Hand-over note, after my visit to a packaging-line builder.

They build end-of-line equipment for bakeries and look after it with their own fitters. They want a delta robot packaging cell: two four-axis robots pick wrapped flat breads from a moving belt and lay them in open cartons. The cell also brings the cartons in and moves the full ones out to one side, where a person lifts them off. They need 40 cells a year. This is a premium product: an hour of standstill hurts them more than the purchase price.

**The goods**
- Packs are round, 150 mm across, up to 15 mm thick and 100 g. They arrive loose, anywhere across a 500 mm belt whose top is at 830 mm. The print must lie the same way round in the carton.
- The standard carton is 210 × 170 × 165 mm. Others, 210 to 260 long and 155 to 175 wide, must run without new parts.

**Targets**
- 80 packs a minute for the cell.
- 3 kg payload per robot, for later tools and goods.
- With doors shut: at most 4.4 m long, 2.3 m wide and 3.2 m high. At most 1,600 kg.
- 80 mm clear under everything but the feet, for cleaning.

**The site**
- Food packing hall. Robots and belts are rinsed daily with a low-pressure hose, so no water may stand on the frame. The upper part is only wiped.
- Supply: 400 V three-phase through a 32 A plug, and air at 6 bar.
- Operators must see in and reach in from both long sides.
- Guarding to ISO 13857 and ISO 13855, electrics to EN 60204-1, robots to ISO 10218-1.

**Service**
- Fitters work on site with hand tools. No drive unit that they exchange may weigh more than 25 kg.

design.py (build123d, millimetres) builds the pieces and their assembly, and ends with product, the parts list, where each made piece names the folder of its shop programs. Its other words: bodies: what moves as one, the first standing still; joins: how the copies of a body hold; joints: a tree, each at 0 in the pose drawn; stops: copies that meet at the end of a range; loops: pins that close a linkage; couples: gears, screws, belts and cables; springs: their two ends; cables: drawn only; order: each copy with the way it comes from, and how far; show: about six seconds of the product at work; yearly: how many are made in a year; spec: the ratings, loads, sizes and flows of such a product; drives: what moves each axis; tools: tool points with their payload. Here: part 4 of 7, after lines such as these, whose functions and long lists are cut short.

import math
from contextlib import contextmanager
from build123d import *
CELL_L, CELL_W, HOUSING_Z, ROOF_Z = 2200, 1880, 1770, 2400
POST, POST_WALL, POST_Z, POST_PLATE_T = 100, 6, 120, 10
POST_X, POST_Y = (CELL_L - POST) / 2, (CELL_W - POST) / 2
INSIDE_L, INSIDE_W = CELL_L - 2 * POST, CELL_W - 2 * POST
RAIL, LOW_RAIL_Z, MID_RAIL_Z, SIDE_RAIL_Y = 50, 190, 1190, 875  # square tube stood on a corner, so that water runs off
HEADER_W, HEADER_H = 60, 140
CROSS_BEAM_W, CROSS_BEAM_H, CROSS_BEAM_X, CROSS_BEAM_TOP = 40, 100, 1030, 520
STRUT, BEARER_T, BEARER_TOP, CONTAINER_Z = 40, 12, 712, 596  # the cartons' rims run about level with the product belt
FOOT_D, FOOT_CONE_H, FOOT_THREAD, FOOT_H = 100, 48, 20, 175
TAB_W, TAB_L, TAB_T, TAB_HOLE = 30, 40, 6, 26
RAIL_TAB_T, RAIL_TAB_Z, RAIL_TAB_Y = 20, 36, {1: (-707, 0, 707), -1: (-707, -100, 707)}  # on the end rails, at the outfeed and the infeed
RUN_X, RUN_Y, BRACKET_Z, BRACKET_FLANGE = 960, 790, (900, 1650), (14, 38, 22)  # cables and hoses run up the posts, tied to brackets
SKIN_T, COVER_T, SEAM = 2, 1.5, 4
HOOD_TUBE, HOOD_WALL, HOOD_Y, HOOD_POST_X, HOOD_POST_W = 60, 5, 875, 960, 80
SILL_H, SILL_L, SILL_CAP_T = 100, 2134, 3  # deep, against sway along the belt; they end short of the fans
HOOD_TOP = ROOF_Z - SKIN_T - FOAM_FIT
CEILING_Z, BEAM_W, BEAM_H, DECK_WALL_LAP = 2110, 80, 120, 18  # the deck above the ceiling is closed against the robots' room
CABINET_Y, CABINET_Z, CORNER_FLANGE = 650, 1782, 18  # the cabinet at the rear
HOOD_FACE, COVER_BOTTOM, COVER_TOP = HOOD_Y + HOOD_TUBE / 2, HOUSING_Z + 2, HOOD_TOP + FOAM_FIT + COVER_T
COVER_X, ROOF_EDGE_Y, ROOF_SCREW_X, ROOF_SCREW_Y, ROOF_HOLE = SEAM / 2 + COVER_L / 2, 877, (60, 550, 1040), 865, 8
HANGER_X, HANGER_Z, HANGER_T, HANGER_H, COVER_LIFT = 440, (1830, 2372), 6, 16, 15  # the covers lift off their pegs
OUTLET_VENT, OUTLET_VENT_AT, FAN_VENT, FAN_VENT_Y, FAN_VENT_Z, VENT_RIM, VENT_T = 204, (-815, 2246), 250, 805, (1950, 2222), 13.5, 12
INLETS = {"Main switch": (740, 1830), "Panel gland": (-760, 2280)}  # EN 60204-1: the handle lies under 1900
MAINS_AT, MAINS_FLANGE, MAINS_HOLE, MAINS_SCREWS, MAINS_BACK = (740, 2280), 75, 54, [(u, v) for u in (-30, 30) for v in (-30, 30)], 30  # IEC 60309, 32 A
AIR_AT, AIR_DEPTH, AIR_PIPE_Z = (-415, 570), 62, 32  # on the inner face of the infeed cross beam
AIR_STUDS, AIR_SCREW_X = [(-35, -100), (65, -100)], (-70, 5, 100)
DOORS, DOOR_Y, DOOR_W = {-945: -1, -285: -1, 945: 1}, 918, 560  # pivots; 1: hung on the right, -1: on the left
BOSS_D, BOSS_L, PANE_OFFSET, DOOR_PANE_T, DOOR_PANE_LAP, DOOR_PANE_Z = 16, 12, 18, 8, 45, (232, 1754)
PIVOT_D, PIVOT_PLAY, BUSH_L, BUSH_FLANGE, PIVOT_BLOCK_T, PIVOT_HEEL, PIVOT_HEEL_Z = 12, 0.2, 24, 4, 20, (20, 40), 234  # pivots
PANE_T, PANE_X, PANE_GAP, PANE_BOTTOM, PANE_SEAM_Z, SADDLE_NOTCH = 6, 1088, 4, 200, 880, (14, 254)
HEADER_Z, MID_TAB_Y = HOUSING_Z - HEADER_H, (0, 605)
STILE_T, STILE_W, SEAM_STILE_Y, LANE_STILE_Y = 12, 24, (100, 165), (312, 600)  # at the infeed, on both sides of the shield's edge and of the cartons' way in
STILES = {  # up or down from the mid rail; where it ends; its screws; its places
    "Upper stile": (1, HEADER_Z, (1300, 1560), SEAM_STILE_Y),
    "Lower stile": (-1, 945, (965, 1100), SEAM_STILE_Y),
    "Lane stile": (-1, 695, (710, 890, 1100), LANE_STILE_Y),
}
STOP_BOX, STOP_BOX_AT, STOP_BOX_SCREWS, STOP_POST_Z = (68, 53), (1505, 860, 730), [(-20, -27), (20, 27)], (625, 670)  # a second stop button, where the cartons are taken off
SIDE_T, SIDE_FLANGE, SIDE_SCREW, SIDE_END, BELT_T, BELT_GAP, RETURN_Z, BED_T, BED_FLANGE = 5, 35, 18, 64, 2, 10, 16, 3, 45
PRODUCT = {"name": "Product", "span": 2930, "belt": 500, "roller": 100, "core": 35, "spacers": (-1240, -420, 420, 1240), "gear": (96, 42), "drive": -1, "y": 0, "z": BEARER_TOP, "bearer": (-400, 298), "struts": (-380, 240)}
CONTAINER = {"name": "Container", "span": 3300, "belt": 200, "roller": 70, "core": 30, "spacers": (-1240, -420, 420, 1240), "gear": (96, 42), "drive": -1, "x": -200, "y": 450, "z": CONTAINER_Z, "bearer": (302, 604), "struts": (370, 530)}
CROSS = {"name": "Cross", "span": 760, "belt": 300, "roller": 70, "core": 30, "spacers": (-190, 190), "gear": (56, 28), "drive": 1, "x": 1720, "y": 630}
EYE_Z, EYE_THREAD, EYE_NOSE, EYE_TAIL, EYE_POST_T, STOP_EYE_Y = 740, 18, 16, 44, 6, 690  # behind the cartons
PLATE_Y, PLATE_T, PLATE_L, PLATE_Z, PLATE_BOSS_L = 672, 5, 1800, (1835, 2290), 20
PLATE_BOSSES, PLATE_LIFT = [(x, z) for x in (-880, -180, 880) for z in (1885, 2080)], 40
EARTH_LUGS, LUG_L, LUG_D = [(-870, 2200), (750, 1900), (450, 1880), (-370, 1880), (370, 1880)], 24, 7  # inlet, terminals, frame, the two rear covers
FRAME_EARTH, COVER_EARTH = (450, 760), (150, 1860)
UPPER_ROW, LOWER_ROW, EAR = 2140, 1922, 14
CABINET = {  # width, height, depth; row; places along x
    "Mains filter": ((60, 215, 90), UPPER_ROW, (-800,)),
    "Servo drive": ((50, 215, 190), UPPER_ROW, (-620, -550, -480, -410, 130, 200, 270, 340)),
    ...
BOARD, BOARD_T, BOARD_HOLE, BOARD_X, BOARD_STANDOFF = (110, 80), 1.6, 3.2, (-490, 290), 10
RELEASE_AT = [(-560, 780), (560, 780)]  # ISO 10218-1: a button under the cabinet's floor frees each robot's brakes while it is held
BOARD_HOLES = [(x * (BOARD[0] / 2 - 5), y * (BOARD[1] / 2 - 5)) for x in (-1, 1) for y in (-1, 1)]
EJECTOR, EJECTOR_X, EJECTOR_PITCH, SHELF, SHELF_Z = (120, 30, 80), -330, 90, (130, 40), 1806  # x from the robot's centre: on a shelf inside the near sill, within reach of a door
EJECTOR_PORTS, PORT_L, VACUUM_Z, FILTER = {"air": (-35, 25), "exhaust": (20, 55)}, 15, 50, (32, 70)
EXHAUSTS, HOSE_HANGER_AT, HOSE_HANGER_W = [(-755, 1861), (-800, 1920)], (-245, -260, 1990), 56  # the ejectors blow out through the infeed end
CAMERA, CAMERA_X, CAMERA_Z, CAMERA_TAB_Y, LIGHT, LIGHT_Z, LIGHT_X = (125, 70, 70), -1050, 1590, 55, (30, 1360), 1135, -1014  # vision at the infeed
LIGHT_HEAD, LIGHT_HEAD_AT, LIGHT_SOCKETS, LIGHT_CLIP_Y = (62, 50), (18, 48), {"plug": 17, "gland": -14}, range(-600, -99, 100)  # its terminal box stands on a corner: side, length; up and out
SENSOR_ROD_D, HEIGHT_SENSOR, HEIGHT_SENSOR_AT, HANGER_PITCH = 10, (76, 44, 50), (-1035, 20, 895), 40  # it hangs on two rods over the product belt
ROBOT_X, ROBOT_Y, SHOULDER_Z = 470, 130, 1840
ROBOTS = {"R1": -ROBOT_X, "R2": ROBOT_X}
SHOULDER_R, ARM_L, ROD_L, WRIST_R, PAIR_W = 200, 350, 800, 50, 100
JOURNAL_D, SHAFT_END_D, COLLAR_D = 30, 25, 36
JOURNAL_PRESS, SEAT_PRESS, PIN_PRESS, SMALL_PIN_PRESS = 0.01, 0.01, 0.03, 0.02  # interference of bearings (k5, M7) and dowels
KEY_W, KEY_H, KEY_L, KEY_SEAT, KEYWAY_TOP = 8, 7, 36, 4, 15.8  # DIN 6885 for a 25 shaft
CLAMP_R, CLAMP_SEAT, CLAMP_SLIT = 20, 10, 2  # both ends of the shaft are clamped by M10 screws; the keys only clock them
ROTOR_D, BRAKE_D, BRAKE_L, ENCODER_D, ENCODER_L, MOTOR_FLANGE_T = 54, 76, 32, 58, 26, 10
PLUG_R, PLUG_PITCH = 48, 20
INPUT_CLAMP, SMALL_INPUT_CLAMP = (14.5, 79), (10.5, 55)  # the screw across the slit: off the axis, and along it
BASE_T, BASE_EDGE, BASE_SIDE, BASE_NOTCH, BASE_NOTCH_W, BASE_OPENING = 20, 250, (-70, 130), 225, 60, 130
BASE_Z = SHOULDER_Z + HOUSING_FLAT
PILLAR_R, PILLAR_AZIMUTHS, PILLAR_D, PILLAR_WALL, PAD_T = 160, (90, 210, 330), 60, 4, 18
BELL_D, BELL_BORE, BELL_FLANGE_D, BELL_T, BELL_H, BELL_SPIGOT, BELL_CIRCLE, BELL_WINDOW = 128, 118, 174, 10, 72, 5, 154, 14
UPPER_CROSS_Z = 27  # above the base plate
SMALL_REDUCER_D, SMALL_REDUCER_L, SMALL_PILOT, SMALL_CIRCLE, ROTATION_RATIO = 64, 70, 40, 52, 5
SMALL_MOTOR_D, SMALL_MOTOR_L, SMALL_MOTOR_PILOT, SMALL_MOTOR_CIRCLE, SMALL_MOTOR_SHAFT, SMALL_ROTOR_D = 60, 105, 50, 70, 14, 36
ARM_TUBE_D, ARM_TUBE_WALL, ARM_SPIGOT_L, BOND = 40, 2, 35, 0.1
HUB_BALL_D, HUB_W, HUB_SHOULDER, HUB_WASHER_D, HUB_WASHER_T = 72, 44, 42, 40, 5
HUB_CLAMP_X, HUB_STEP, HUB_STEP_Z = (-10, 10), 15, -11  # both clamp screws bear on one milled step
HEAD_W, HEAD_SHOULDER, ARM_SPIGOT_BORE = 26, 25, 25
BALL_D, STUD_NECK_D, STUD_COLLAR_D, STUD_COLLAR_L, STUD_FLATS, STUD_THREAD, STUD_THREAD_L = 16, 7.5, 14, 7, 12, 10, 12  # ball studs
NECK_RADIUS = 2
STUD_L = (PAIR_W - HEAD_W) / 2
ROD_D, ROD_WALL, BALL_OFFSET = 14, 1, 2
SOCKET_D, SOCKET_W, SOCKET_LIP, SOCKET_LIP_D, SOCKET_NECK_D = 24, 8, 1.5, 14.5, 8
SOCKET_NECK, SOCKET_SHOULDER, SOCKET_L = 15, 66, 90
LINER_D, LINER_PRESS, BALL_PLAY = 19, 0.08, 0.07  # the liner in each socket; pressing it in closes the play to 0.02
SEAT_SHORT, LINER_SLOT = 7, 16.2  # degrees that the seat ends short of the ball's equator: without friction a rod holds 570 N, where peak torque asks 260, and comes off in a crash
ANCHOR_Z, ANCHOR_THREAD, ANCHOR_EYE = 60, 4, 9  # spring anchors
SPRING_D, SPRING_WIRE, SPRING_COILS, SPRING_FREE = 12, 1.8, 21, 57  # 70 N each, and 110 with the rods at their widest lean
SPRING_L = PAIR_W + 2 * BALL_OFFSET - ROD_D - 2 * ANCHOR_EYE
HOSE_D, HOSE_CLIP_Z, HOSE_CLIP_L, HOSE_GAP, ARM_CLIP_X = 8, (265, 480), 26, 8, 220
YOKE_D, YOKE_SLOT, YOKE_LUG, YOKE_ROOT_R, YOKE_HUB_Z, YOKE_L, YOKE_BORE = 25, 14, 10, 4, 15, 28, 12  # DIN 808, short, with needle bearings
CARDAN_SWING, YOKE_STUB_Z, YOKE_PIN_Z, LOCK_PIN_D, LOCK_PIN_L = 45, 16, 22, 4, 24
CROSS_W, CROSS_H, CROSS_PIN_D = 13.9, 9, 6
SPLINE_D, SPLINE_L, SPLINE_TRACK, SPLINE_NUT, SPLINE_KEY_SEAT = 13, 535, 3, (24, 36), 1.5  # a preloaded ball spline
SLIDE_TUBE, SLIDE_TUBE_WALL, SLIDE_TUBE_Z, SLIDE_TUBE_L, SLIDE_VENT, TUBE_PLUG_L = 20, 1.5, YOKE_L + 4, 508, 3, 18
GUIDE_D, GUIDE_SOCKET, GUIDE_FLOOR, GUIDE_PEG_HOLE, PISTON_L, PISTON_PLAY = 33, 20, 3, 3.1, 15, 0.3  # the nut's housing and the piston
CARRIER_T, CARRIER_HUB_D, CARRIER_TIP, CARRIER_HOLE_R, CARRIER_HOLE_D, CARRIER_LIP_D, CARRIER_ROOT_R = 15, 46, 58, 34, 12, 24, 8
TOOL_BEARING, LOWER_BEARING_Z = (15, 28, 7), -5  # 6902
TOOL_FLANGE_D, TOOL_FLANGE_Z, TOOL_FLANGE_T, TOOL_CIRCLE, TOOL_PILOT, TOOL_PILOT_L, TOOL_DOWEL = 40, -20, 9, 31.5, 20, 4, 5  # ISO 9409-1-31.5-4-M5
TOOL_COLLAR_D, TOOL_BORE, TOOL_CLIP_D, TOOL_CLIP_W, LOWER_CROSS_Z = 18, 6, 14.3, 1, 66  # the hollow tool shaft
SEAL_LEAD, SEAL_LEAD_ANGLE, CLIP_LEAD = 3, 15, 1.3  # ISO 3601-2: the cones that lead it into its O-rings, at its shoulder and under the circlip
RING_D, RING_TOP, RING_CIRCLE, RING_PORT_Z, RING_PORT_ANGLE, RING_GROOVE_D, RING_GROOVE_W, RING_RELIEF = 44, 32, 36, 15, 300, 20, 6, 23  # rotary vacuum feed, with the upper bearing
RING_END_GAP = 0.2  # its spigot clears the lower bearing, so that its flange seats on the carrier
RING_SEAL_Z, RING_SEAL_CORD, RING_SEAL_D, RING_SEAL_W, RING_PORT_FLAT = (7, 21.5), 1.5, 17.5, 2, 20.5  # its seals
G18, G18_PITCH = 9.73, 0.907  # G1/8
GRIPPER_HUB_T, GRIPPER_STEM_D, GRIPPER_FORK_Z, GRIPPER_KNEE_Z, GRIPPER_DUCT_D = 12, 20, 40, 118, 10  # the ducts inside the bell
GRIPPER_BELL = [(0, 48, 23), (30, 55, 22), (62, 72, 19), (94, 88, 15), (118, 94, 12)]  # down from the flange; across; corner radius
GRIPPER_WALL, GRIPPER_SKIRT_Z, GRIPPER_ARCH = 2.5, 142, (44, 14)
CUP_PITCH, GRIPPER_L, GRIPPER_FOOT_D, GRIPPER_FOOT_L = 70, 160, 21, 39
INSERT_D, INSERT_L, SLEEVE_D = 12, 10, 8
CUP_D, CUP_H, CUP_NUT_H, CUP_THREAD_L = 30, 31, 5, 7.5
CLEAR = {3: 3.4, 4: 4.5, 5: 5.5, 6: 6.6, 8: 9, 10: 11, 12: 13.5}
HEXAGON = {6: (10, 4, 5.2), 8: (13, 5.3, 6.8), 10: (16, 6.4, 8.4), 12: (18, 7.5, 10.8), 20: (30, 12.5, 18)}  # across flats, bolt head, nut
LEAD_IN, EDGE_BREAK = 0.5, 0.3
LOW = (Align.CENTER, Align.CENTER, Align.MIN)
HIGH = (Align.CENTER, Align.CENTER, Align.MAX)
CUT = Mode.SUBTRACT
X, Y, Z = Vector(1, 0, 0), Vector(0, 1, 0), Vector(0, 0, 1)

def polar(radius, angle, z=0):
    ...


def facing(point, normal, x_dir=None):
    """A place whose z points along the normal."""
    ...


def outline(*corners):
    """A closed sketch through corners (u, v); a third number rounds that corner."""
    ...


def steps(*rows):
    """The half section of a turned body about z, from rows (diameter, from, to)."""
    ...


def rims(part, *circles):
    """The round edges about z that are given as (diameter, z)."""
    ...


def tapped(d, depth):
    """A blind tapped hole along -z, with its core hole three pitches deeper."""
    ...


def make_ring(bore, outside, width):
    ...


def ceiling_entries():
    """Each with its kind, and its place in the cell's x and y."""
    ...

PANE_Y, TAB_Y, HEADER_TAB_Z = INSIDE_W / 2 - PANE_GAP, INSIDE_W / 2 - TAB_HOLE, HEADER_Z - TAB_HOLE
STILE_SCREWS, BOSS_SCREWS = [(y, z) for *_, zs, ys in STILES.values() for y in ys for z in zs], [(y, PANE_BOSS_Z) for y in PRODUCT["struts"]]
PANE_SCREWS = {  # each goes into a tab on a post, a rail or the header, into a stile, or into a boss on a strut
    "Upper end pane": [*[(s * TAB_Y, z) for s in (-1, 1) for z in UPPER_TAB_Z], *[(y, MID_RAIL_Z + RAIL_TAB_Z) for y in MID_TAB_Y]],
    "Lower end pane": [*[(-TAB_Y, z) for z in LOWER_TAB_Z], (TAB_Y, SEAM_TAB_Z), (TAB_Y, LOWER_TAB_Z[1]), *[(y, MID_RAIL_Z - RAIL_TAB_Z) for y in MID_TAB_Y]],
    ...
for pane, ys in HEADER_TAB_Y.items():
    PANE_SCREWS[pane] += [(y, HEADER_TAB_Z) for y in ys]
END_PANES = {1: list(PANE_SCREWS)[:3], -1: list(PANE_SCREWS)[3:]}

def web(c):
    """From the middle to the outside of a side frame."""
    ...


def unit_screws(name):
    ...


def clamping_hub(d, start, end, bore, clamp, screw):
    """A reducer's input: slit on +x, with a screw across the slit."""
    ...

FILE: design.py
def make_rotation_reducer():
    with BuildPart() as case:
        revolve(steps((SMALL_PILOT - 0.04, -3, 0), (SMALL_REDUCER_D, 0, SMALL_REDUCER_L)), Axis.Z)
        with Locations((0, 0, SMALL_REDUCER_L)):
            Box(SMALL_REDUCER_D, SMALL_REDUCER_D, 20, align=HIGH)
        revolve(steps((YOKE_BORE + 5.1, -3, 4), (SMALL_PILOT + 0.1, 4, 34), (28.1, 34, SMALL_INPUT_CLAMP[1] - 7), (38, SMALL_INPUT_CLAMP[1] - 7, SMALL_REDUCER_L - 8), (SMALL_MOTOR_SHAFT + 4, SMALL_REDUCER_L - 8, SMALL_REDUCER_L - 4), (SMALL_MOTOR_PILOT, SMALL_REDUCER_L - 4, SMALL_REDUCER_L)), Axis.Z, mode=CUT)
        with PolarLocations(SMALL_CIRCLE / 2, 4, 45):
            Cylinder(2.5, 12, align=LOW, mode=CUT)
        with Locations((0, 0, SMALL_REDUCER_L)), PolarLocations(SMALL_MOTOR_CIRCLE / 2, 4, 45):
            Cylinder(2.5, 12, align=HIGH, mode=CUT)
        with Locations(facing((SMALL_INPUT_CLAMP[0], 0, SMALL_INPUT_CLAMP[1]), Y)):  # the way to the hub's screw
            Cylinder(5, SMALL_REDUCER_D, align=LOW, mode=CUT)
    return case.part


def make_rotation_reducer_output():
    cross = UPPER_CROSS_Z - BELL_H
    with BuildPart() as output:
        revolve(steps((YOKE_BORE - 0.02, cross + YOKE_STUB_Z, cross + YOKE_L), (YOKE_BORE + 5, cross + YOKE_L, 4.1), (SMALL_PILOT, 4.1, 33.9)), Axis.Z)
        with Locations(facing((0, 0, cross + YOKE_PIN_Z), Y)):
            Hole(LOCK_PIN_D / 2)
    return output.part


def make_rotation_reducer_input():
    return clamping_hub(28, 34.1, SMALL_REDUCER_L - 8.1, SMALL_MOTOR_SHAFT, SMALL_INPUT_CLAMP, 4)


def make_rotation_motor():
    with BuildPart() as motor:
        with BuildSketch():
            RectangleRounded(SMALL_MOTOR_D, SMALL_MOTOR_D, 4)
            with PolarLocations(SMALL_MOTOR_CIRCLE / 2, 4, 45):
                Circle(CLEAR[5] / 2, mode=CUT)
        extrude(amount=MOTOR_FLANGE_T)
        revolve(steps((SMALL_MOTOR_PILOT - 0.04, -3, 0), (SMALL_MOTOR_D - 1, 0, SMALL_MOTOR_L)), Axis.Z)
        revolve(steps((SMALL_MOTOR_SHAFT + 0.1, -3, 14), (SMALL_ROTOR_D + 1, 14, SMALL_MOTOR_L - 12), (8.1, SMALL_MOTOR_L - 12, SMALL_MOTOR_L)), Axis.Z, mode=CUT)
    return motor.part


def make_rotation_rotor():
    with BuildPart() as rotor:
        revolve(steps((SMALL_MOTOR_SHAFT, -30, 14.1), (SMALL_ROTOR_D, 14.1, SMALL_MOTOR_L - 12.1), (8, SMALL_MOTOR_L - 12.1, SMALL_MOTOR_L + 12)), Axis.Z)
    return rotor.part


def make_rotation_encoder():
    with BuildPart() as encoder:
        Cylinder(ENCODER_D / 2, ENCODER_L, align=LOW)
        chamfer(rims(encoder, (ENCODER_D, ENCODER_L)), 3)
        Cylinder(4.2, 14, align=LOW, mode=CUT)
        with Locations(*[(x * PLUG_PITCH / 2, 0, ENCODER_L) for x in (-1, 1)]):  # power and encoder plugs
            Cylinder(8, 30, align=LOW)
    return encoder.part


# ======== Upper arm: z lies along the arm, x along the shoulder's axis


def make_arm_hub():
    spigot, end = ARM_TUBE_D - 2 * ARM_TUBE_WALL - BOND, HUB_SHOULDER + ARM_SPIGOT_L
    with BuildPart() as hub:
        Sphere(HUB_BALL_D / 2)
        revolve(steps((ARM_TUBE_D, 0, HUB_SHOULDER), (spigot, HUB_SHOULDER, end)), Axis.Z)
        chamfer(rims(hub, (spigot, end)), 1)
        Box(HUB_W, 2 * HUB_BALL_D, 3 * end, mode=Mode.INTERSECT)
        with Locations((0, 0, end)):
            Hole(ARM_SPIGOT_BORE / 2, ARM_SPIGOT_L)
        with BuildSketch(Plane((0, 0, 0), Z, X)):
            Circle(SHAFT_END_D / 2)
            Rectangle(KEYWAY_TOP, KEY_W, align=(Align.MIN, Align.CENTER))
        extrude(amount=HUB_W, both=True, mode=CUT)
        Box(2 * HUB_W, CLAMP_SLIT, HUB_BALL_D, align=HIGH, mode=CUT)
        with Locations((0, HUB_STEP, HUB_STEP_Z)):
            Box(2 * HUB_W, HUB_BALL_D, HUB_BALL_D, align=(Align.CENTER, Align.MIN, Align.MAX), mode=CUT)
        with Locations(*[facing((x, 0, -CLAMP_R), Y) for x in HUB_CLAMP_X]):
            Cylinder(CLEAR[10] / 2, HUB_STEP, align=LOW, mode=CUT)
            Cylinder(5, HUB_BALL_D, align=HIGH, mode=CUT)
    return hub.part


def make_hub_washer():
    return make_ring(CLEAR[10], HUB_WASHER_D, HUB_WASHER_T)


def make_arm_tube():
    return make_ring(ARM_TUBE_D - 2 * ARM_TUBE_WALL, ARM_TUBE_D, ARM_L - HUB_SHOULDER - HEAD_SHOULDER)


def make_elbow_head():
    spigot, end = ARM_TUBE_D - 2 * ARM_TUBE_WALL - BOND, HEAD_SHOULDER + ARM_SPIGOT_L
    with BuildPart() as head:
        with BuildSketch(Plane.XZ):
            with BuildLine():
                Polyline((ARM_TUBE_D / 2, 0), (ARM_TUBE_D / 2, HEAD_SHOULDER), (spigot / 2, HEAD_SHOULDER), (spigot / 2, end), (0, end), (0, -ARM_TUBE_D / 2))
                RadiusArc((0, -ARM_TUBE_D / 2), (ARM_TUBE_D / 2, 0), -ARM_TUBE_D / 2)
            make_face()
        revolve(axis=Axis.Z)
        chamfer(rims(head, (spigot, end)), 1)
        with Locations((0, 0, end)):
            Hole(ARM_SPIGOT_BORE / 2, ARM_SPIGOT_L)
        with Locations(*[facing((s * HEAD_W / 2, 0, STUD_COLLAR_D), s * X, Z) for s in (-1, 1)]):
            Box(ARM_TUBE_D, ARM_TUBE_D, HEAD_W, align=(Align.MAX, Align.CENTER, Align.MIN), mode=CUT)
        with Locations(facing((0, 0, 0), X)):
            Hole(STUD_THREAD / 2)
    return head.part


def make_ball_stud():
    """From the face that it seats on; the ball lies at +z."""
    neck_z = STUD_L - BALL_D / 2 - 3
    with BuildPart() as stud:
        with BuildSketch(Plane.XZ) as half:
            with BuildLine():
                root = (STUD_NECK_D / 2, STUD_L - math.sqrt(BALL_D**2 - STUD_NECK_D**2) / 2)
                Polyline((0, STUD_L + BALL_D / 2), (0, -STUD_THREAD_L), (STUD_THREAD / 2, -STUD_THREAD_L), (STUD_THREAD / 2, 0), (STUD_COLLAR_D / 2, 0), (STUD_COLLAR_D / 2, STUD_COLLAR_L), (STUD_NECK_D / 2, neck_z), root)
                RadiusArc(root, (0, STUD_L + BALL_D / 2), -BALL_D / 2)
            make_face()
            fillet([half.vertices().sort_by_distance((*corner, 0))[0] for corner in (root, (STUD_NECK_D / 2, neck_z))], NECK_RADIUS)
        revolve(axis=Axis.Z)
        chamfer(rims(stud, (STUD_THREAD, -STUD_THREAD_L)), 1)
        with Locations((0, 0, -3)):  # the thread's relief
            add(make_ring(STUD_THREAD - 2, STUD_COLLAR_D, 3), mode=CUT)
        with Locations(*[(s * (STUD_FLATS + STUD_COLLAR_D) / 2, 0, 0) for s in (-1, 1)]):
            Box(STUD_COLLAR_D, STUD_COLLAR_D, neck_z, align=LOW, mode=CUT)
    return stud.part


# ======== Rods: z lies along the tube, x points away from the other rod


def make_rod_tube():
    return make_ring(ROD_D - 2 * ROD_WALL, ROD_D, ROD_L - 2 * SOCKET_SHOULDER)


def make_ball_socket():
    spigot = ROD_D - 2 * ROD_WALL - BOND
    with BuildPart() as socket:
        with BuildSketch(Plane.XZ) as half:
            with BuildLine():
                root = (SOCKET_NECK_D / 2, math.sqrt(SOCKET_D**2 - SOCKET_NECK_D**2) / 2)
                Polyline(root, (SOCKET_NECK_D / 2, SOCKET_NECK), (ROD_D / 2, SOCKET_NECK + 8), (ROD_D / 2, SOCKET_SHOULDER), (spigot / 2, SOCKET_SHOULDER), (spigot / 2, SOCKET_L), (0, SOCKET_L), (0, -SOCKET_D / 2))
                RadiusArc((0, -SOCKET_D / 2), root, -SOCKET_D / 2)
            make_face()
            fillet([half.vertices().sort_by_distance((*corner, 0))[0] for corner in (root, (SOCKET_NECK_D / 2, SOCKET_NECK))], NECK_RADIUS)
        revolve(axis=Axis.Z)
        chamfer(rims(socket, (spigot, SOCKET_L)), LEAD_IN)
        with Locations(*[(s * (SOCKET_W + SOCKET_D) / 2, 0, 0) for s in (-1, 1)]):
            Box(SOCKET_D, SOCKET_D, SOCKET_D, mode=CUT)
        with Locations(facing((-SOCKET_W / 2, 0, 0), -X)):
            CounterBoreHole(SOCKET_LIP_D / 2, LINER_D / 2, SOCKET_W - SOCKET_LIP)
        with Locations(facing((0, 0, ANCHOR_Z), X)):
            Hole(ANCHOR_THREAD / 2)
    return socket.part


def make_socket_liner():
    """From the ball's centre; z points away from the stud, x along the rod. An overloaded ball rides up the seat and out along the slot,
    whose cheeks keep the socket from being flung off sideways. The press tool's tongue sets the slot in line."""
    start, end, ball = BALL_OFFSET - SOCKET_W / 2, BALL_OFFSET + SOCKET_W / 2 - SOCKET_LIP, BALL_D / 2 + BALL_PLAY
    rim, outside, lip = polar(ball, SEAT_SHORT), (LINER_D + LINER_PRESS) / 2, (math.sqrt(ball**2 - end**2), end)
    with BuildPart() as liner:
        with BuildSketch(Plane.XZ):
            with BuildLine():
                Polyline(rim, (rim.X, start), (outside, start), (outside, end), lip)
                RadiusArc(lip, rim, ball)
            make_face()
        revolve(axis=Axis.Z)
        chamfer(rims(liner, (2 * outside, end)), LEAD_IN)
        with Locations((0, 0, rim.Y)):
            Box(2 * LINER_D, LINER_SLOT, SOCKET_W, align=HIGH, mode=CUT)
    return liner.part


def make_spring_anchor():
    with BuildPart() as anchor:
        revolve(steps((ANCHOR_THREAD, -12, 0), (6, 0, 3)), Axis.Z)
        with BuildSketch(Plane.XZ):
            with Locations((0, ANCHOR_EYE / 2 + 2)):
                SlotOverall(ANCHOR_EYE + 2, 6, rotation=90)
            with Locations((0, ANCHOR_EYE)):
                Circle(1.3, mode=CUT)
        extrude(amount=1, both=True)
    return anchor.part


def make_rod_spring():
    return make_ring(SPRING_D - 2 * SPRING_WIRE, SPRING_D, SPRING_L)


def hose_clip(d):
    offset = d / 2 + HOSE_GAP
    with BuildPart() as clip:
        with BuildSketch():
            Circle(d / 2 + 2)
            Rectangle(offset, HOSE_D + 4, align=(Align.MIN, Align.CENTER))
            with Locations((offset, 0)):
                Circle(HOSE_D / 2 + 3)
                Circle(HOSE_D / 2 + 0.4, mode=CUT)
            Circle(d / 2, mode=CUT)
            Rectangle(d, 0.85 * d, align=(Align.MAX, Align.CENTER), mode=CUT)
        extrude(amount=HOSE_CLIP_L / 2, both=True)
    return clip.part


def make_rod_hose_clip():
    return hose_clip(ROD_D)


def make_arm_hose_clip():
    return hose_clip(ARM_TUBE_D)


# ======== Telescope: a yoke's hub lies at +z from the centre of its cross, its pins on x


def make_cardan_fork():
    with BuildPart() as yoke:
        revolve(steps((YOKE_D, -YOKE_LUG / 2, YOKE_L)), Axis.Z)
        Hole(YOKE_BORE / 2)
        chamfer(rims(yoke, (YOKE_D, YOKE_L), (YOKE_BORE, YOKE_L)), LEAD_IN)
        half = [(YOKE_LUG / 2, YOKE_HUB_Z, YOKE_ROOT_R), (YOKE_D, YOKE_HUB_Z), (YOKE_D, YOKE_L)]
        with BuildSketch(Plane.YZ):
            add(outline((YOKE_LUG / 2, 0), *half, *[(-c[0], *c[1:]) for c in half[::-1]], (-YOKE_LUG / 2, 0)))
            Circle(YOKE_LUG / 2)
        extrude(amount=YOKE_D, both=True, mode=Mode.INTERSECT)
        with Locations((0, 0, YOKE_HUB_Z)):
            Box(YOKE_SLOT, 2 * YOKE_D, YOKE_D, align=HIGH, mode=CUT)
        with Locations(facing((0, 0, 0), X)):
            Hole(CROSS_PIN_D / 2)
        with Locations(facing((0, 0, YOKE_PIN_Z), Y)):
            Hole((LOCK_PIN_D - SMALL_PIN_PRESS) / 2)
    return yoke.part


def make_cardan_cross():
    with BuildPart() as cross:
        with BuildSketch():
            RectangleRounded(CROSS_W, CROSS_W, 2)
        extrude(amount=CROSS_H / 2, both=True)
        with Locations(facing((0, 0, 0), X), facing((0, 0, 0), Y)):
            Cylinder(CROSS_PIN_D / 2, YOKE_D - 1)
    return cross.part


def spline_section():
    """A round shaft with two ball tracks."""
    with BuildSketch() as section:
        Circle(SPLINE_D / 2)
        with GridLocations(SPLINE_D, 0, 2, 1):
            Circle(SPLINE_TRACK / 2, mode=CUT)
    return section.sketch


def make_spline_shaft():
    stub, stub_l = YOKE_BORE - 0.02, YOKE_L - YOKE_STUB_Z
    with BuildPart() as shaft:
        Cylinder(stub / 2, stub_l, align=LOW)
        chamfer(rims(shaft, (stub, 0)), LEAD_IN)
        extrude(Plane.XY.offset(stub_l) * spline_section(), SPLINE_L - stub_l)
        with Locations(facing((0, 0, YOKE_PIN_Z - YOKE_STUB_Z), Y)):
            Hole(LOCK_PIN_D / 2)
        with Locations((0, 0, SPLINE_L)):
            add(tapped(5, 13), mode=CUT)
    return shaft.part


def make_spline_nut():
    """With its balls and wipers; its key seat lies on +y."""
    d, length = SPLINE_NUT
    with BuildPart() as nut:
        Cylinder(d / 2, length, align=LOW)
        chamfer(nut.edges().filter_by(GeomType.CIRCLE), LEAD_IN)
        extrude(spline_section(), length, mode=CUT)
        with BuildSketch(Plane((0, d / 2 - SPLINE_KEY_SEAT, length / 2), Z, Y)):
            SlotOverall(15, 5)
        extrude(amount=SPLINE_KEY_SEAT, mode=CUT)
    return nut.part


def make_slide_tube():
    with BuildPart() as tube:
        add(make_ring(SLIDE_TUBE - 2 * SLIDE_TUBE_WALL, SLIDE_TUBE, SLIDE_TUBE_L))
        with Locations(facing((0, 0, TUBE_PLUG_L / 2), Y)):
            Hole(LOCK_PIN_D / 2)
        with Locations(*[facing((0, 0, z), Y) for z in (TUBE_PLUG_L + SLIDE_VENT, SLIDE_TUBE_L - GUIDE_SOCKET - SLIDE_VENT)]):
            Hole(SLIDE_VENT / 2)
        with Locations(facing((0, 0, SLIDE_TUBE_L - GUIDE_SOCKET / 2), X)):
            Hole(GUIDE_PEG_HOLE / 2)
    return tube.part


def make_tube_plug():
    """From the centre of the lower cross: a collar, in which the tube is bonded and pinned."""
    stub, socket, end = YOKE_BORE - 0.02, SLIDE_TUBE + BOND, SLIDE_TUBE_Z + TUBE_PLUG_L
    with BuildPart() as plug:
        revolve(steps((stub, YOKE_STUB_Z, YOKE_L), (YOKE_D, YOKE_L, end)), Axis.Z)
        revolve(steps((socket, SLIDE_TUBE_Z, end)), Axis.Z, mode=CUT)
        chamfer(rims(plug, (stub, YOKE_STUB_Z), (socket, end), (YOKE_D, end)), LEAD_IN)
        with Locations(facing((0, 0, YOKE_PIN_Z), Y)):
            Hole(LOCK_PIN_D / 2)
        with Locations(facing((0, 0, SLIDE_TUBE_Z + TUBE_PLUG_L / 2), Y)):
            Hole((LOCK_PIN_D - SMALL_PIN_PRESS) / 2)
    return plug.part


def make_slide_guide():
    """From the end of the tube, to whose wall the tips of two screws peg it; it holds the spline's nut."""
    seat, top = SPLINE_NUT[0] - SEAT_PRESS, GUIDE_FLOOR + SPLINE_NUT[1]
    with BuildPart() as guide:
        revolve(steps((GUIDE_D, -GUIDE_SOCKET, top)), Axis.Z)
        revolve(steps((SLIDE_TUBE + BOND, -GUIDE_SOCKET, 0), (SPLINE_D + 1, 0, GUIDE_FLOOR), (seat, GUIDE_FLOOR, top)), Axis.Z, mode=CUT)
        chamfer(rims(guide, (GUIDE_D, top), (GUIDE_D, -GUIDE_SOCKET)), 2)
        chamfer(rims(guide, (seat, top), (SLIDE_TUBE + BOND, -GUIDE_SOCKET)), LEAD_IN)
        with Locations(facing((0, 0, -GUIDE_SOCKET / 2), X)):
            Hole(1.5)
        with Locations(facing((0, 0, GUIDE_FLOOR + SPLINE_NUT[1] / 2), Y)):
            Cylinder(2.5, GUIDE_D, align=LOW, mode=CUT)
    return guide.part


def make_slide_piston():
    d = SLIDE_TUBE - 2 * SLIDE_TUBE_WALL - PISTON_PLAY
    with BuildPart() as piston:
        Cylinder(d / 2, PISTON_L, align=LOW)
        chamfer(rims(piston, (d, PISTON_L)), LEAD_IN)
        with Locations((0, 0, PISTON_L)):
            CounterBoreHole(CLEAR[5] / 2, 5, 6)
    return piston.part


# ======== Carrier and tool


def make_carrier():
    seat = TOOL_BEARING[1] - SEAT_PRESS
    with BuildPart() as carrier:
        with BuildSketch(Plane.XY.offset(-CARRIER_T / 2)) as star:
            Circle(CARRIER_HUB_D / 2)
            with PolarLocations(CARRIER_TIP / 2, 3):
                Rectangle(CARRIER_TIP, HEAD_W)
            fillet([v for v in star.vertices() if math.hypot(v.X, v.Y) < CARRIER_HUB_D], CARRIER_ROOT_R)
            fillet([v for v in star.vertices() if math.hypot(v.X, v.Y) > CARRIER_TIP], 2)
            with PolarLocations(CARRIER_HOLE_R, 3):
                Circle(CARRIER_HOLE_D / 2, mode=CUT)
        extrude(amount=CARRIER_T)
        with Locations((0, 0, CARRIER_T / 2)):
            CounterBoreHole(CARRIER_LIP_D / 2, seat / 2, CARRIER_T / 2 - LOWER_BEARING_Z)
        chamfer(rims(carrier, (seat, CARRIER_T / 2)), LEAD_IN)
        with PolarLocations(RING_CIRCLE / 2, 3):
            Hole(1.5)
        with PolarLocations(WRIST_R, 3), Locations(facing((0, 0, 0), Y)):
            Cylinder(STUD_THREAD / 2, HEAD_W, mode=CUT)
    return carrier.part


def make_tool_shaft():
    d, collar_z, shoulder = TOOL_BEARING[0], TOOL_FLANGE_Z + TOOL_FLANGE_T, LOWER_CROSS_Z - YOKE_L
    stub, top = YOKE_BORE - 0.02, LOWER_CROSS_Z - YOKE_STUB_Z
    with BuildPart() as shaft:
        revolve(steps((TOOL_FLANGE_D, TOOL_FLANGE_Z, collar_z), (TOOL_COLLAR_D, collar_z, LOWER_BEARING_Z), (d, LOWER_BEARING_Z, shoulder - SEAL_LEAD), (stub, shoulder - SEAL_LEAD, top)), Axis.Z)
        with Locations((0, 0, shoulder - SEAL_LEAD)):
            Cone(d / 2, d / 2 - SEAL_LEAD * math.tan(math.radians(SEAL_LEAD_ANGLE)), SEAL_LEAD, align=LOW)
        revolve(steps((TOOL_PILOT, TOOL_FLANGE_Z, TOOL_FLANGE_Z + TOOL_PILOT_L), (TOOL_BORE, TOOL_FLANGE_Z + TOOL_PILOT_L, RING_PORT_Z + 3)), Axis.Z, mode=CUT)
        chamfer(rims(shaft, (TOOL_FLANGE_D, TOOL_FLANGE_Z), (TOOL_PILOT, TOOL_FLANGE_Z), (stub, top)), LEAD_IN)
        with Locations((0, 0, RING_TOP)):
            add(make_ring(TOOL_CLIP_D, TOOL_COLLAR_D, TOOL_CLIP_W + 0.1), mode=CUT)
        ramp = outline((TOOL_CLIP_D / 2, RING_TOP), (d / 2, RING_TOP - CLIP_LEAD), (d / 2, RING_TOP))  # the O-rings climb out of the circlip's groove
        revolve(Plane.XZ * ramp, Axis.Z, mode=CUT)
        with PolarLocations(TOOL_CIRCLE / 2, 4):
            Hole(2.5)
        with Locations(polar(TOOL_CIRCLE / 2, 45)):
            Hole((TOOL_DOWEL - SMALL_PIN_PRESS) / 2)
        with Locations(facing((0, 0, LOWER_CROSS_Z - YOKE_PIN_Z), Y), facing((0, 0, RING_PORT_Z), Y)):
            Hole(LOCK_PIN_D / 2)
    return shaft.part


def make_tool_circlip():
    with BuildPart() as clip:
        with BuildSketch():
            Circle(TOOL_CLIP_D / 2 + 2.5)
            Circle(TOOL_CLIP_D / 2, mode=CUT)
            Rectangle(TOOL_CLIP_D, 2, align=(Align.MIN, Align.CENTER), mode=CUT)
        extrude(amount=TOOL_CLIP_W)
    return clip.part


def make_vacuum_ring():
    """Its spigot keeps the lower bearing in, and its top holds the upper one. The port lies on +x."""
    low, foot, floor, bore = LOWER_BEARING_Z + TOOL_BEARING[2] + RING_END_GAP, CARRIER_T / 2, RING_TOP - TOOL_BEARING[2], TOOL_BEARING[0] + 0.2
    spigot, seat = TOOL_BEARING[1] - 0.04, TOOL_BEARING[1] - SEAT_PRESS
    with BuildPart() as ring:
        revolve(steps((spigot, low, foot), (RING_D, foot, RING_TOP)), Axis.Z)
        revolve(steps((RING_RELIEF, low, low + 0.8), (bore, low + 0.8, floor - 1), (RING_RELIEF, floor - 1, floor), (seat, floor, RING_TOP)), Axis.Z, mode=CUT)
        chamfer(rims(ring, (RING_D, RING_TOP), (seat, RING_TOP), (spigot, low)), LEAD_IN)
        with Locations(*[(0, 0, z) for z in RING_SEAL_Z]):
            Cylinder(RING_SEAL_D / 2, RING_SEAL_W, mode=CUT)
        with Locations((0, 0, RING_PORT_Z)):
            Cylinder(RING_GROOVE_D / 2, RING_GROOVE_W, mode=CUT)
        split(bisect_by=Plane((RING_PORT_FLAT, 0, 0), z_dir=-X))
        with Locations(facing((RING_PORT_FLAT, 0, RING_PORT_Z), X)):
            add(tapped(G18, 7), mode=CUT)
            Cylinder(2.5, RING_PORT_FLAT, align=HIGH, mode=CUT)
        with PolarLocations(RING_CIRCLE / 2, 3, 60):
            Hole(CLEAR[3] / 2)
    return ring.part


def make_vacuum_elbow():
    """The hose leaves along +x."""
    with BuildPart() as elbow:
        revolve(steps((G18, -5.5, 0), (14, 0, 5), (12, 5, 20)), Axis.Z)
        with Locations(facing((0, 0, 13), X)):
            Cylinder(6.5, 22, align=LOW)
            Cylinder(HOSE_D / 2, 22, align=LOW, mode=CUT)
        with Locations((0, 0, 13)):
            Cylinder(2.5, 20, align=HIGH, mode=CUT)
    return elbow.part


def gripper_duct(d):
    reach = CUP_PITCH / math.sqrt(2)
    root, knee = Vector(0, 0, -GRIPPER_FORK_Z), Vector(reach, 0, -GRIPPER_KNEE_Z)
    root += (knee - root).normalized() * 6
    with BuildPart() as leg:
        with BuildLine():
            FilletPolyline(root, knee, (reach, 0, 8 - GRIPPER_L), radius=30)
        with BuildSketch(Plane(root, z_dir=knee - root)):
            Circle(d / 2)
        sweep()
    return leg.part


def gripper_bell(wall):
    """The bell with its straight skirt; with a wall, the room inside it."""
    sections = []
    for drop, across, radius in GRIPPER_BELL:
        with BuildSketch(Plane.XY.offset(-drop), mode=Mode.PRIVATE) as section:
            RectangleRounded(across - 2 * wall, across - 2 * wall, radius - wall)
        sections.append(section.sketch)
    with BuildPart(mode=Mode.PRIVATE) as bell:
        loft(sections)
        extrude(sections[-1], GRIPPER_BELL[-1][0] - GRIPPER_SKIRT_Z)
        if wall:
            split(bisect_by=Plane((0, 0, -GRIPPER_HUB_T), z_dir=-Z))
    return bell.part


def make_gripper():
    """From the tool flange: a bell, open underneath, in which four ducts carry the vacuum to the cups' feet."""
    wide, high = GRIPPER_ARCH
    with BuildPart() as gripper:
        add(gripper_bell(0))
        add(gripper_bell(GRIPPER_WALL), mode=CUT)
        for plane in (Plane.XZ, Plane.YZ):
            with BuildSketch(plane), Locations((0, -GRIPPER_SKIRT_Z)):
                RectangleRounded(wide, 2 * high, high - 1)
            extrude(amount=CUP_PITCH, both=True, mode=CUT)
        revolve(steps((GRIPPER_STEM_D, -GRIPPER_FORK_Z - 20, 0), (TOOL_PILOT - 0.3, 0, TOOL_PILOT_L - 1.5)), Axis.Z)
        with Locations((0, 0, -GRIPPER_L)), GridLocations(CUP_PITCH, CUP_PITCH, 2, 2):
            Cylinder(GRIPPER_FOOT_D / 2, GRIPPER_FOOT_L, align=LOW)
        with PolarLocations(0, 4, 45):
            add(gripper_duct(GRIPPER_DUCT_D))
        with PolarLocations(0, 4, 45):
            add(gripper_duct(TOOL_BORE), mode=CUT)
        revolve(steps((12, -GRIPPER_FORK_Z - 9, 8 - GRIPPER_FORK_Z), (8, 8 - GRIPPER_FORK_Z, TOOL_PILOT_L)), Axis.Z, mode=CUT)
        with PolarLocations(TOOL_CIRCLE / 2, 4):
            Cylinder(SLEEVE_D / 2, GRIPPER_HUB_T, align=HIGH, mode=CUT)
        with Locations(polar(TOOL_CIRCLE / 2, 45)):
            Cylinder(TOOL_DOWEL / 2 + 0.15, GRIPPER_HUB_T, align=HIGH, mode=CUT)
        with Locations((0, 0, -GRIPPER_L)), GridLocations(CUP_PITCH, CUP_PITCH, 2, 2):
            Cylinder(INSERT_D / 2, INSERT_L + 1, align=LOW, mode=CUT)
    return gripper.part


def make_gripper_sleeve():
    return make_ring(CLEAR[5], SLEEVE_D, GRIPPER_HUB_T)


def make_cup_insert():
    return make_ring(G18, INSERT_D, INSERT_L)


def make_cup_fitting():
    with BuildPart() as fitting:
        with BuildSketch():
            RegularPolygon(7, 6, major_radius=False)
        extrude(amount=-CUP_NUT_H)
        revolve(steps((8, -CUP_NUT_H - 6, 0), (G18, 0, CUP_THREAD_L)), Axis.Z)
        Hole(1.75)
    return fitting.part


def make_suction_cup():
    folds = [(6, 0), (6, 6), (12.5, 10), (12.5, 16), (10.5, 21), (CUP_D / 2, CUP_H)]
    with BuildPart() as cup:
        revolve(Plane.XZ * outline(*[(r, -CUP_NUT_H - z) for r, z in folds], *[(r - 2, -CUP_NUT_H - z) for r, z in folds[::-1]]), Axis.Z)
    return cup.part


# ======== Where every copy goes, and in what order

places, bodies, benches = {}, {"frame": []}, [[]]
joins, joints, loops, couples, stops, springs, drives, tools, cables = ([] for _ in range(9))


def spot(at, point=(0, 0, 0)):
    return (at * Pos(point)).position


def heading(at, direction=Z):
    return spot(at, direction) - at.position


def place(piece, at, body="frame"):
    """Places a copy on a body, and gives its name."""
    places.setdefault(piece, []).append(at)
    bodies.setdefault(body, []).append(f"{piece}-{len(places[piece])}")
    return bodies[body][-1]


def bring(names, way=None, travel=100, **more):
    """One step of assembly: from that way, or along a path of several moves."""
    move = {"path": way} if isinstance(way, list) else {"from": way, "travel": travel} if way else {}
    benches[-1].append({"put": names, **move, **more})


def put(piece, at, way=None, travel=100, body="frame", join=None, to=()):
    """Places a copy, brings it in and joins it to others."""
    name = place(piece, at, body)
    bring([name], way, travel)
    joins.extend([name, other, join] for other in ([to] if isinstance(to, str) else to))
    return name


def weld(piece, at, way, *to, body="frame", travel=100):
    """TIG, ground flush where it shows; stainless seams are pickled with paste."""
    return put(piece, at, way, travel, body, "weld", to)


def fasten(piece, ats, body="frame", travel=40, join=None, to=(), by_way_of=()):
    """Screws, nuts or pins, each brought along its own axis; by_way_of: the moves that lead out from there."""
    names = [place(piece, at, body) for at in ats]
    ways = {}
    for name, at in zip(names, ats):
        ways.setdefault(tuple(round(v, 6) for v in heading(at)), []).append(name)
        joins.extend([name, other, join] for other in ([to] if isinstance(to, str) else to))
    for way, alike in ways.items():
        bring(alike, [Vector(way) * travel, *by_way_of] if by_way_of else way, travel)
    return names


@contextmanager
def aside(name, way=None, travel=100):
    """What is put in here is built on a bench of its own, and then brought in as one."""
    benches.append([])
    yield
    group = {"group": name, "steps": benches.pop()}
    benches[-1].append(group)
    bring(["@" + name], way, travel)


def joint(name, kind, on, moves, at, axis, **more):
    joints.append({"name": name, "type": kind, "on": on, "moves": moves, "at": at, "axis": axis, **more})


def bearing(size, at, way, inner_body, outer_body):
    rings = place(f"Bearing {size} inner ring", at, inner_body), place(f"Bearing {size} outer ring", at, outer_body)
    bring(list(rings), way)
    return rings


def circle_of(at, diameter, count, z, normal, start=0):
    return [at * facing(polar(diameter / 2, start + 360 * k / count, z), normal) for k in range(count)]


SIDES = {"near": Rot(0, 0, 0), "far": Rot(0, 0, 180)}
ENDS = {"infeed": -1, "outfeed": 1}
LIGHT_HEAD_PLACE = facing((LIGHT_X + LIGHT_HEAD_AT[1], -LIGHT[1] / 2, LIGHT_Z + LIGHT_HEAD_AT[0]), -Y, X)
STOP_EYE_PLACE = facing((CROSS["x"] - web(CROSS) - SIDE_FLANGE + SIDE_T - EYE_POST_T, STOP_EYE_Y, EYE_Z), -X, -Y)
STOP_BOX_PLACE = facing(STOP_BOX_AT, Y, -X)
AIR_PLACE = facing((CROSS_BEAM_W / 2 - CROSS_BEAM_X + PLATE_BOSS_L + TAB_T, *AIR_AT), X, Y)
brackets, hangers, earth_wires = [], [], []


def ejector_at(x):
    return facing((x + EJECTOR_X, HOOD_TUBE / 2 - HOOD_Y + SHELF[0] - EJECTOR[0] / 2, SHELF_Z), Z, Y)


def hanger_at(x):
    return facing(Vector(x, ROBOT_Y) + Vector(HOSE_HANGER_AT), -Y, X)


def post_tab(x, side, z, post):
    return weld("Tab", facing((x, side * INSIDE_W / 2, z), X, -side * Y), -side * Y, post, travel=40)

def fit_end_frame(end):
    """Two posts and what lies between them. Gives the posts and their top plates."""
    across = lambda x, z, x_dir=X: facing((end * x, -INSIDE_W / 2, z), Y, x_dir)
    on_rail = lambda y, z, up, thick: facing((end * POST_X, y, z), (end * X).cross(up), end * X) * Pos(0, 0, -thick / 2)
    near = put("Post", Pos(end * POST_X, -POST_Y, POST_Z + POST_PLATE_T))
    rails = [weld("End rail", across(POST_X, z, X + Z), Y, near) for z in (LOW_RAIL_Z, MID_RAIL_Z)]
    header = weld("Header", across((CELL_L - HEADER_W) / 2, HOUSING_Z - HEADER_H / 2), Y, near)
    beam = weld("Cross beam", across(CROSS_BEAM_X, CROSS_BEAM_TOP - CROSS_BEAM_H / 2), Y, near)
    posts = {-1: near, 1: weld("Post", Pos(end * POST_X, POST_Y, POST_Z + POST_PLATE_T), Y, *rails, header, beam)}
    for side, post in posts.items():
        weld("Post plate", Pos(end * POST_X, side * POST_Y, POST_Z), -Z, post)
    tops = [weld("Post plate", Pos(end * POST_X, side * POST_Y, HOUSING_Z - POST_PLATE_T), Z, post) for side, post in posts.items()]
    for c in (PRODUCT, CONTAINER):
        struts = [weld(f"{c['name']} strut", Pos(end * CROSS_BEAM_X, y, CROSS_BEAM_TOP), Z, beam) for y in c["struts"]]
        weld(f"{c['name']} bearer", Pos(end * CROSS_BEAM_X, 0, c["z"] - BEARER_T), Z, *struts)
        for screw, post in zip(BOSS_SCREWS if c is PRODUCT else (), struts):
            weld("Pane boss", facing((end * PANE_X, *screw), end * X), end * X, post, travel=40)
    for side in (1,) if end > 0 else (-1, 1):
        for z in BRACKET_Z:
            run = Vector(end * RUN_X, side * RUN_Y, z)
            bracket = weld("Cable bracket", facing(run + Z * SKIN_T * (end * side < 0), end * side * Z, end * X), -side * Y, posts[side], travel=40)
            brackets.append((run, bracket))
    for y, z in (screw for pane in END_PANES[end] for screw in PANE_SCREWS[pane]):
        side, level = round(y / TAB_Y), int(z > CROSS_BEAM_TOP)
        rail_z = (LOW_RAIL_Z, MID_RAIL_Z)[level]
        if abs(y) == TAB_Y:
            post_tab(end * (PANE_X - TAB_T / 2) - TAB_T / 2, side, z, posts[side])
        elif z == HEADER_TAB_Z:
            weld("Tab", facing((end * (PANE_X - TAB_T / 2) - TAB_T / 2, y, HEADER_Z), X, -Z), -Z, header, travel=40)
        elif abs(z - rail_z) == RAIL_TAB_Z:
            up = Z * (z - rail_z) / RAIL_TAB_Z
            weld("Rail tab", on_rail(y, rail_z, up, RAIL_TAB_T), up, rails[level], travel=40)
    weld("Cable tray", Pos(end * CROSS_BEAM_X + CROSS_BEAM_W / 2, 0, 0), [-20 * Z, 100 * X], beam)
    if end > 0:
        weld("Cable shield", facing((POST_X, INSIDE_W / 2, HEADER_Z), X, Y), -X, posts[1], header)
    else:
        for s in (-1, 1):
            weld("Sensor hanger", Pos(Vector(HEIGHT_SENSOR_AT) + s * HANGER_PITCH / 2 * Y), -Z, rails[1], travel=40)
        for side, post in posts.items():
            post_tab(LIGHT_X - TAB_T, side, LIGHT_Z, post)
        for stud in AIR_STUDS:
            weld("Plate boss", AIR_PLACE * Pos(*stud, -TAB_T), X, beam, travel=40)
        for s in (-1, 1):
            weld("Tab", facing((CAMERA_X - TAB_T, s * CAMERA_TAB_Y, HEADER_Z), X, -Z), -Z, header, travel=40)
        for name, (up, _, _, ys) in STILES.items():
            for y in ys:
                weld(name, on_rail(y, MID_RAIL_Z, up * Z, STILE_T), -X, rails[1], *([header] if up > 0 else []), travel=40)
    return posts, tops


def fit_hood_frame():
    """Welded on its roof. Gives the sills, the eaves and roof rails, the ceiling, the cabinet's floor and the end sheets."""
    eave_z, inside, beam_z = HOOD_TOP - HOOD_TUBE / 2, HOOD_TUBE / 2 - HOOD_Y, CEILING_Z + SKIN_T + BEAM_H / 2
    along = lambda turn, z, start=SKIN_T - CELL_L / 2: turn * facing((start, -HOOD_Y, z), X, Y)
    eaves = [put("Eave", along(SIDES["near"], eave_z))]
    rails = [weld("Roof rail", facing((k * (CELL_L / 2 - SKIN_T - HOOD_TUBE / 2), inside, eave_z), Y, X), Y, eaves[0]) for k in (-1, 0, 1)]
    eaves.append(weld("Eave", along(SIDES["far"], eave_z), Y, *rails))
    posts = [[weld("Hood post", Pos(end * HOOD_POST_X, side * HOOD_Y, HOUSING_Z + SILL_H), -Z, eave) for side, eave in zip((-1, 1), eaves)] for end in (-1, 1)]
    beams = [weld("Hood beam", facing((end * HOOD_POST_X, inside, beam_z), Y, X), end * X, *pair) for end, pair in zip((-1, 1), posts)]
    beam_y = [ROBOT_Y + polar(PILLAR_R, a).Y for a in PILLAR_AZIMUTHS]
    carriers = [weld("Robot beam", facing((HOOD_TUBE / 2 - HOOD_POST_X, y, beam_z), X, Y), -Z, *beams, travel=200) for y in beam_y[:2]]
    for x in ROBOTS.values():
        for k, a in enumerate(PILLAR_AZIMUTHS):
            pad_at = Pos(Vector(x, ROBOT_Y, BASE_Z + BASE_T) + polar(PILLAR_R, a)) * Rot(0, 0, a)
            weld("Robot pad", pad_at, -Z, weld("Robot pillar", pad_at * Pos(0, 0, PAD_T), -Z, carriers[min(k, 1)]))
    ceiling = weld("Ceiling", Pos(0, 0, CEILING_Z), -Z, *beams, *carriers, travel=320)
    for x in ROBOTS.values():
        hangers.append(weld("Hose hanger", hanger_at(x), -Z, ceiling))
    weld("Deck wall", facing((0, -HOOD_FACE, 0), -Y, X), -Y, ceiling, eaves[0])
    sills = [weld("Sill", along(turn, HOUSING_Z + SILL_H / 2, -SILL_L / 2), -Z, *pair) for turn, pair in zip(SIDES.values(), zip(*posts))]
    for side, sill in zip((-1, 1), sills):
        for end in (-1, 1):
            weld("Sill cap", facing((end * SILL_L / 2, side * HOOD_Y, HOUSING_Z + SILL_H / 2), end * X, Y), end * X, sill)
    for x in ROBOTS.values():
        weld("Ejector shelf", ejector_at(x) * Pos(0, 0, -TAB_T), Y, sills[0], travel=40)
    floor = weld("Cabinet floor", Pos(0, 0, CABINET_Z), -Z, ceiling, sills[1], travel=360)
    for x, z in PLATE_BOSSES:
        weld("Plate boss", facing((x, PLATE_Y, z), Y), Y, floor)
    for turn, tubes in zip(SIDES.values(), zip(sills, eaves)):
        for z, tube in zip(HANGER_Z, tubes):
            for x in (e * COVER_X + s * HANGER_X for e in (-1, 1) for s in (-1, 1)):
                weld("Cover hanger", turn * facing((x + HANGER_T / 2, -HOOD_FACE, z), -X, -Y), heading(turn, -Y), tube, travel=40)
    strip = weld("Seam strip", facing((CELL_L / 2 - 2 * SKIN_T, CABINET_Y, 0), X, Y), X, floor)
    ends = [weld(piece, Pos(CELL_L / 2, 0, 0), X, sheet, strip, rails[2]) for piece, sheet in (("End panel", ceiling), ("Cabinet end", floor))]
    ends.append(weld("Infeed end", SIDES["far"] * Pos(CELL_L / 2, 0, 0), -X, ceiling, floor, rails[0]))
    for end, sheet in ((1, ends[1]), (-1, ends[2])):
        weld("Corner strip", facing((end * (CELL_L / 2 - CORNER_FLANGE + SKIN_T / 2) - SKIN_T / 2, 0, 0), X, Y), -end * X, sheet, travel=30)
    return sills, [*eaves, *rails], ceiling, floor, ends


def fit_feet(spots, plate_z):
    with_nut = [Pos(x, y, 0) for x, y in spots]
    for at in with_nut:
        with aside(f"foot {len(places.get('Levelling foot', [])) + 1}", -Z, 80):
            put("Levelling foot", at)
            fasten("Nut M20", [at * Pos(0, 0, plate_z - HEXAGON[FOOT_THREAD][2])], travel=120)


def fit_frame():
    """Gives the tubes under the roof, the ceiling, the cabinet's floor and the end sheets."""
    posts, tops = fit_end_frame(-1)
    rails = [weld("Side rail", facing((-INSIDE_L / 2, side * SIDE_RAIL_Y, LOW_RAIL_Z), X, Y + Z), X, posts[side]) for side in (-1, 1)]
    with aside("outfeed frame", X):
        posts, more = fit_end_frame(1)
    with aside("hood", Z):
        sills, *sheets = fit_hood_frame()
    joins.extend([sheet, plate, "weld"] for sheet, plate in zip((*sheets[-1], sheets[-1][-1]), (*more, *tops)))
    for k, (turn, rail, sill) in enumerate(zip(SIDES.values(), rails, sills)):
        joins.extend([[rail, posts[2 * k - 1], "weld"], [sill, tops[k], "weld"], [sill, more[k], "weld"]])
        for x in DOORS:
            weld("Lower pivot", turn * facing((x - PIVOT_BLOCK_T / 2, -DOOR_Y, 0), X, Y), heading(turn, -Y), rail)
            weld("Upper pivot", turn * Pos(x, -DOOR_Y, HOUSING_Z - PIVOT_BLOCK_T), -Z, sill)  # both are tacked on a gauge bar as long as a door
    fit_feet([(x * POST_X, y * POST_Y) for x in (-1, 1) for y in (-1, 1)], POST_Z)
    return sheets


def through_panel(piece, at, body="frame", sheet=SKIN_T, with_it=(), by_way_of=()):
    """A round-bodied part from the front, and its nut from behind."""
    names = [place(p, at, body) for p in (piece, *with_it)]
    bring(names, heading(at), 60)
    fasten("Panel nut", [at * facing((0, 0, -sheet), -Z)], body, 45, by_way_of=by_way_of)
    return names[0]


def cabinet_at(x, z):
    return facing((x, PLATE_Y + PLATE_T, z), Y, -X)


def fit_earth_point(at, sheet, body="frame"):
    """A lug on a boss and a screw of its own."""
    lug_at = at * Pos(0, 0, BOSS_L)
    weld("Earth boss", lug_at, heading(at), sheet, body=body, travel=30)
    put("Earth lug", lug_at, heading(at), 20, body)
    fasten("Cap screw M5x8", [lug_at * Pos(0, 0, 1)], body, 20)
    earth_wires.append((body, lug_at))


def fit_electrics(ceiling, floor, panels):
    for centre, bracket in brackets:
        put("Grommet", Pos(centre), Z, 20, join="snap", to=bracket)
    for name, at in ceiling_entries():
        put(name, Pos(0, 0, CEILING_Z) * at, Z, 20, join="snap", to=ceiling)
    for x in ROBOTS.values():
        put("Motor grommet", Pos(x, ROBOT_Y, CEILING_Z), Z, 140, join="snap", to=ceiling)
    for name, end in zip(("Post entry", "Outfeed entry"), ENDS.values()):
        put(name, Pos(end * RUN_X, RUN_Y, CABINET_Z), Z, 20, join="snap", to=floor)
    for x, y in RELEASE_AT:
        through_panel("Release button", facing((x, y, CABINET_Z), -Z))
    fit_earth_point(Pos(*FRAME_EARTH, CABINET_Z + SKIN_T), floor)
    with aside("switchgear", [PLATE_LIFT * Z, 400 * Y]):
        put("Mounting plate", facing((0, PLATE_Y + PLATE_T, 0), -Y, X))
        for name, (_, row, xs) in CABINET.items():
            bring([place(name, cabinet_at(x, row)) for x in xs], Y, 60)
        fasten("Cap screw M5x8", [cabinet_at(x, z) * Pos(0, 0, 3) for name in CABINET for x, z in unit_screws(name)], travel=220)
        bring([place("Earth lug", cabinet_at(x, z)) for x, z in EARTH_LUGS], Y, 20)
        fasten("Cap screw M5x8", [cabinet_at(x, z) * Pos(0, 0, 1) for x, z in EARTH_LUGS])
        holes = [cabinet_at(x + u, LOWER_ROW + v) for x in BOARD_X for u, v in BOARD_HOLES]
        fasten("Board standoff", holes)
        bring([place("Brake board", cabinet_at(x, LOWER_ROW) * Pos(0, 0, BOARD_STANDOFF)) for x in BOARD_X], Y, 60)
        fasten("Button screw M3x6", [at * Pos(0, 0, BOARD_STANDOFF + BOARD_T) for at in holes])
    fasten("Cap screw M8x20", [cabinet_at(x, z) for x, z in PLATE_BOSSES])
    for x, hanger, (y, z) in zip(ROBOTS.values(), hangers, EXHAUSTS):
        at = ejector_at(x)
        put("Vacuum ejector", at, Z)
        fasten("Cap screw M5x16", [at * facing((s * EJECTOR_PITCH / 2, 0, -TAB_T), -Z) for s in (-1, 1)])
        fasten("Vacuum filter", [at * facing((EJECTOR[0] / 2, 0, VACUUM_Z), X)])
        put("Hose entry", hanger_at(x), -Y, 20, join="snap", to=hanger)
        through_panel("Exhaust silencer", facing((-CELL_L / 2, y, z), -X, -Y), by_way_of=[100 * Z])
    put("Outlet filter", facing((CELL_L / 2, *OUTLET_VENT_AT), X, Y), X, join="snap", to=panels[0])
    for z in FAN_VENT_Z:
        put("Filter fan", facing((CELL_L / 2, FAN_VENT_Y, z), X, Y), X, 120, join="snap", to=panels[1])
    for name, (y, z) in INLETS.items():
        through_panel("Cable gland" if "gland" in name else name, facing((-CELL_L / 2, y, z), -X, -Y), by_way_of=[100 * Z] if z < CEILING_Z else ())
    at = facing((-CELL_L / 2, *MAINS_AT), -X, -Y)
    put("Mains inlet", at, -X, 50)
    fasten("Cap screw M5x10", [at * facing((*screw, -SKIN_T), -Z) for screw in MAINS_SCREWS])
    for piece, at, half in (("Camera", facing((CAMERA_X, 0, CAMERA_Z), X, Y), CAMERA_TAB_Y), ("Line light", facing((LIGHT_X, 0, LIGHT_Z), X, Y), TAB_Y)):
        unit = [place(piece, at)]
        if piece == "Line light":
            unit += [place("Light head", LIGHT_HEAD_PLACE), *[place(f"Light {name}", LIGHT_HEAD_PLACE * Pos(0, up, LIGHT_HEAD[1])) for name, up in LIGHT_SOCKETS.items()]]
        bring(unit, X, 60)
        fasten("Cap screw M6x10", [at * Pos(s * half, HEADER_Z - TAB_HOLE - CAMERA_Z if piece == "Camera" else 0, 4) for s in (-1, 1)], travel=150)
    put("Height sensor", Pos(HEIGHT_SENSOR_AT), -Z, 70)
    fasten("Set screw M5x6", [Pos(HEIGHT_SENSOR_AT) * facing((-SENSOR_ROD_D / 2 - 6, s * HANGER_PITCH / 2, HEIGHT_SENSOR[2] / 2), -X) for s in (-1, 1)], travel=10)
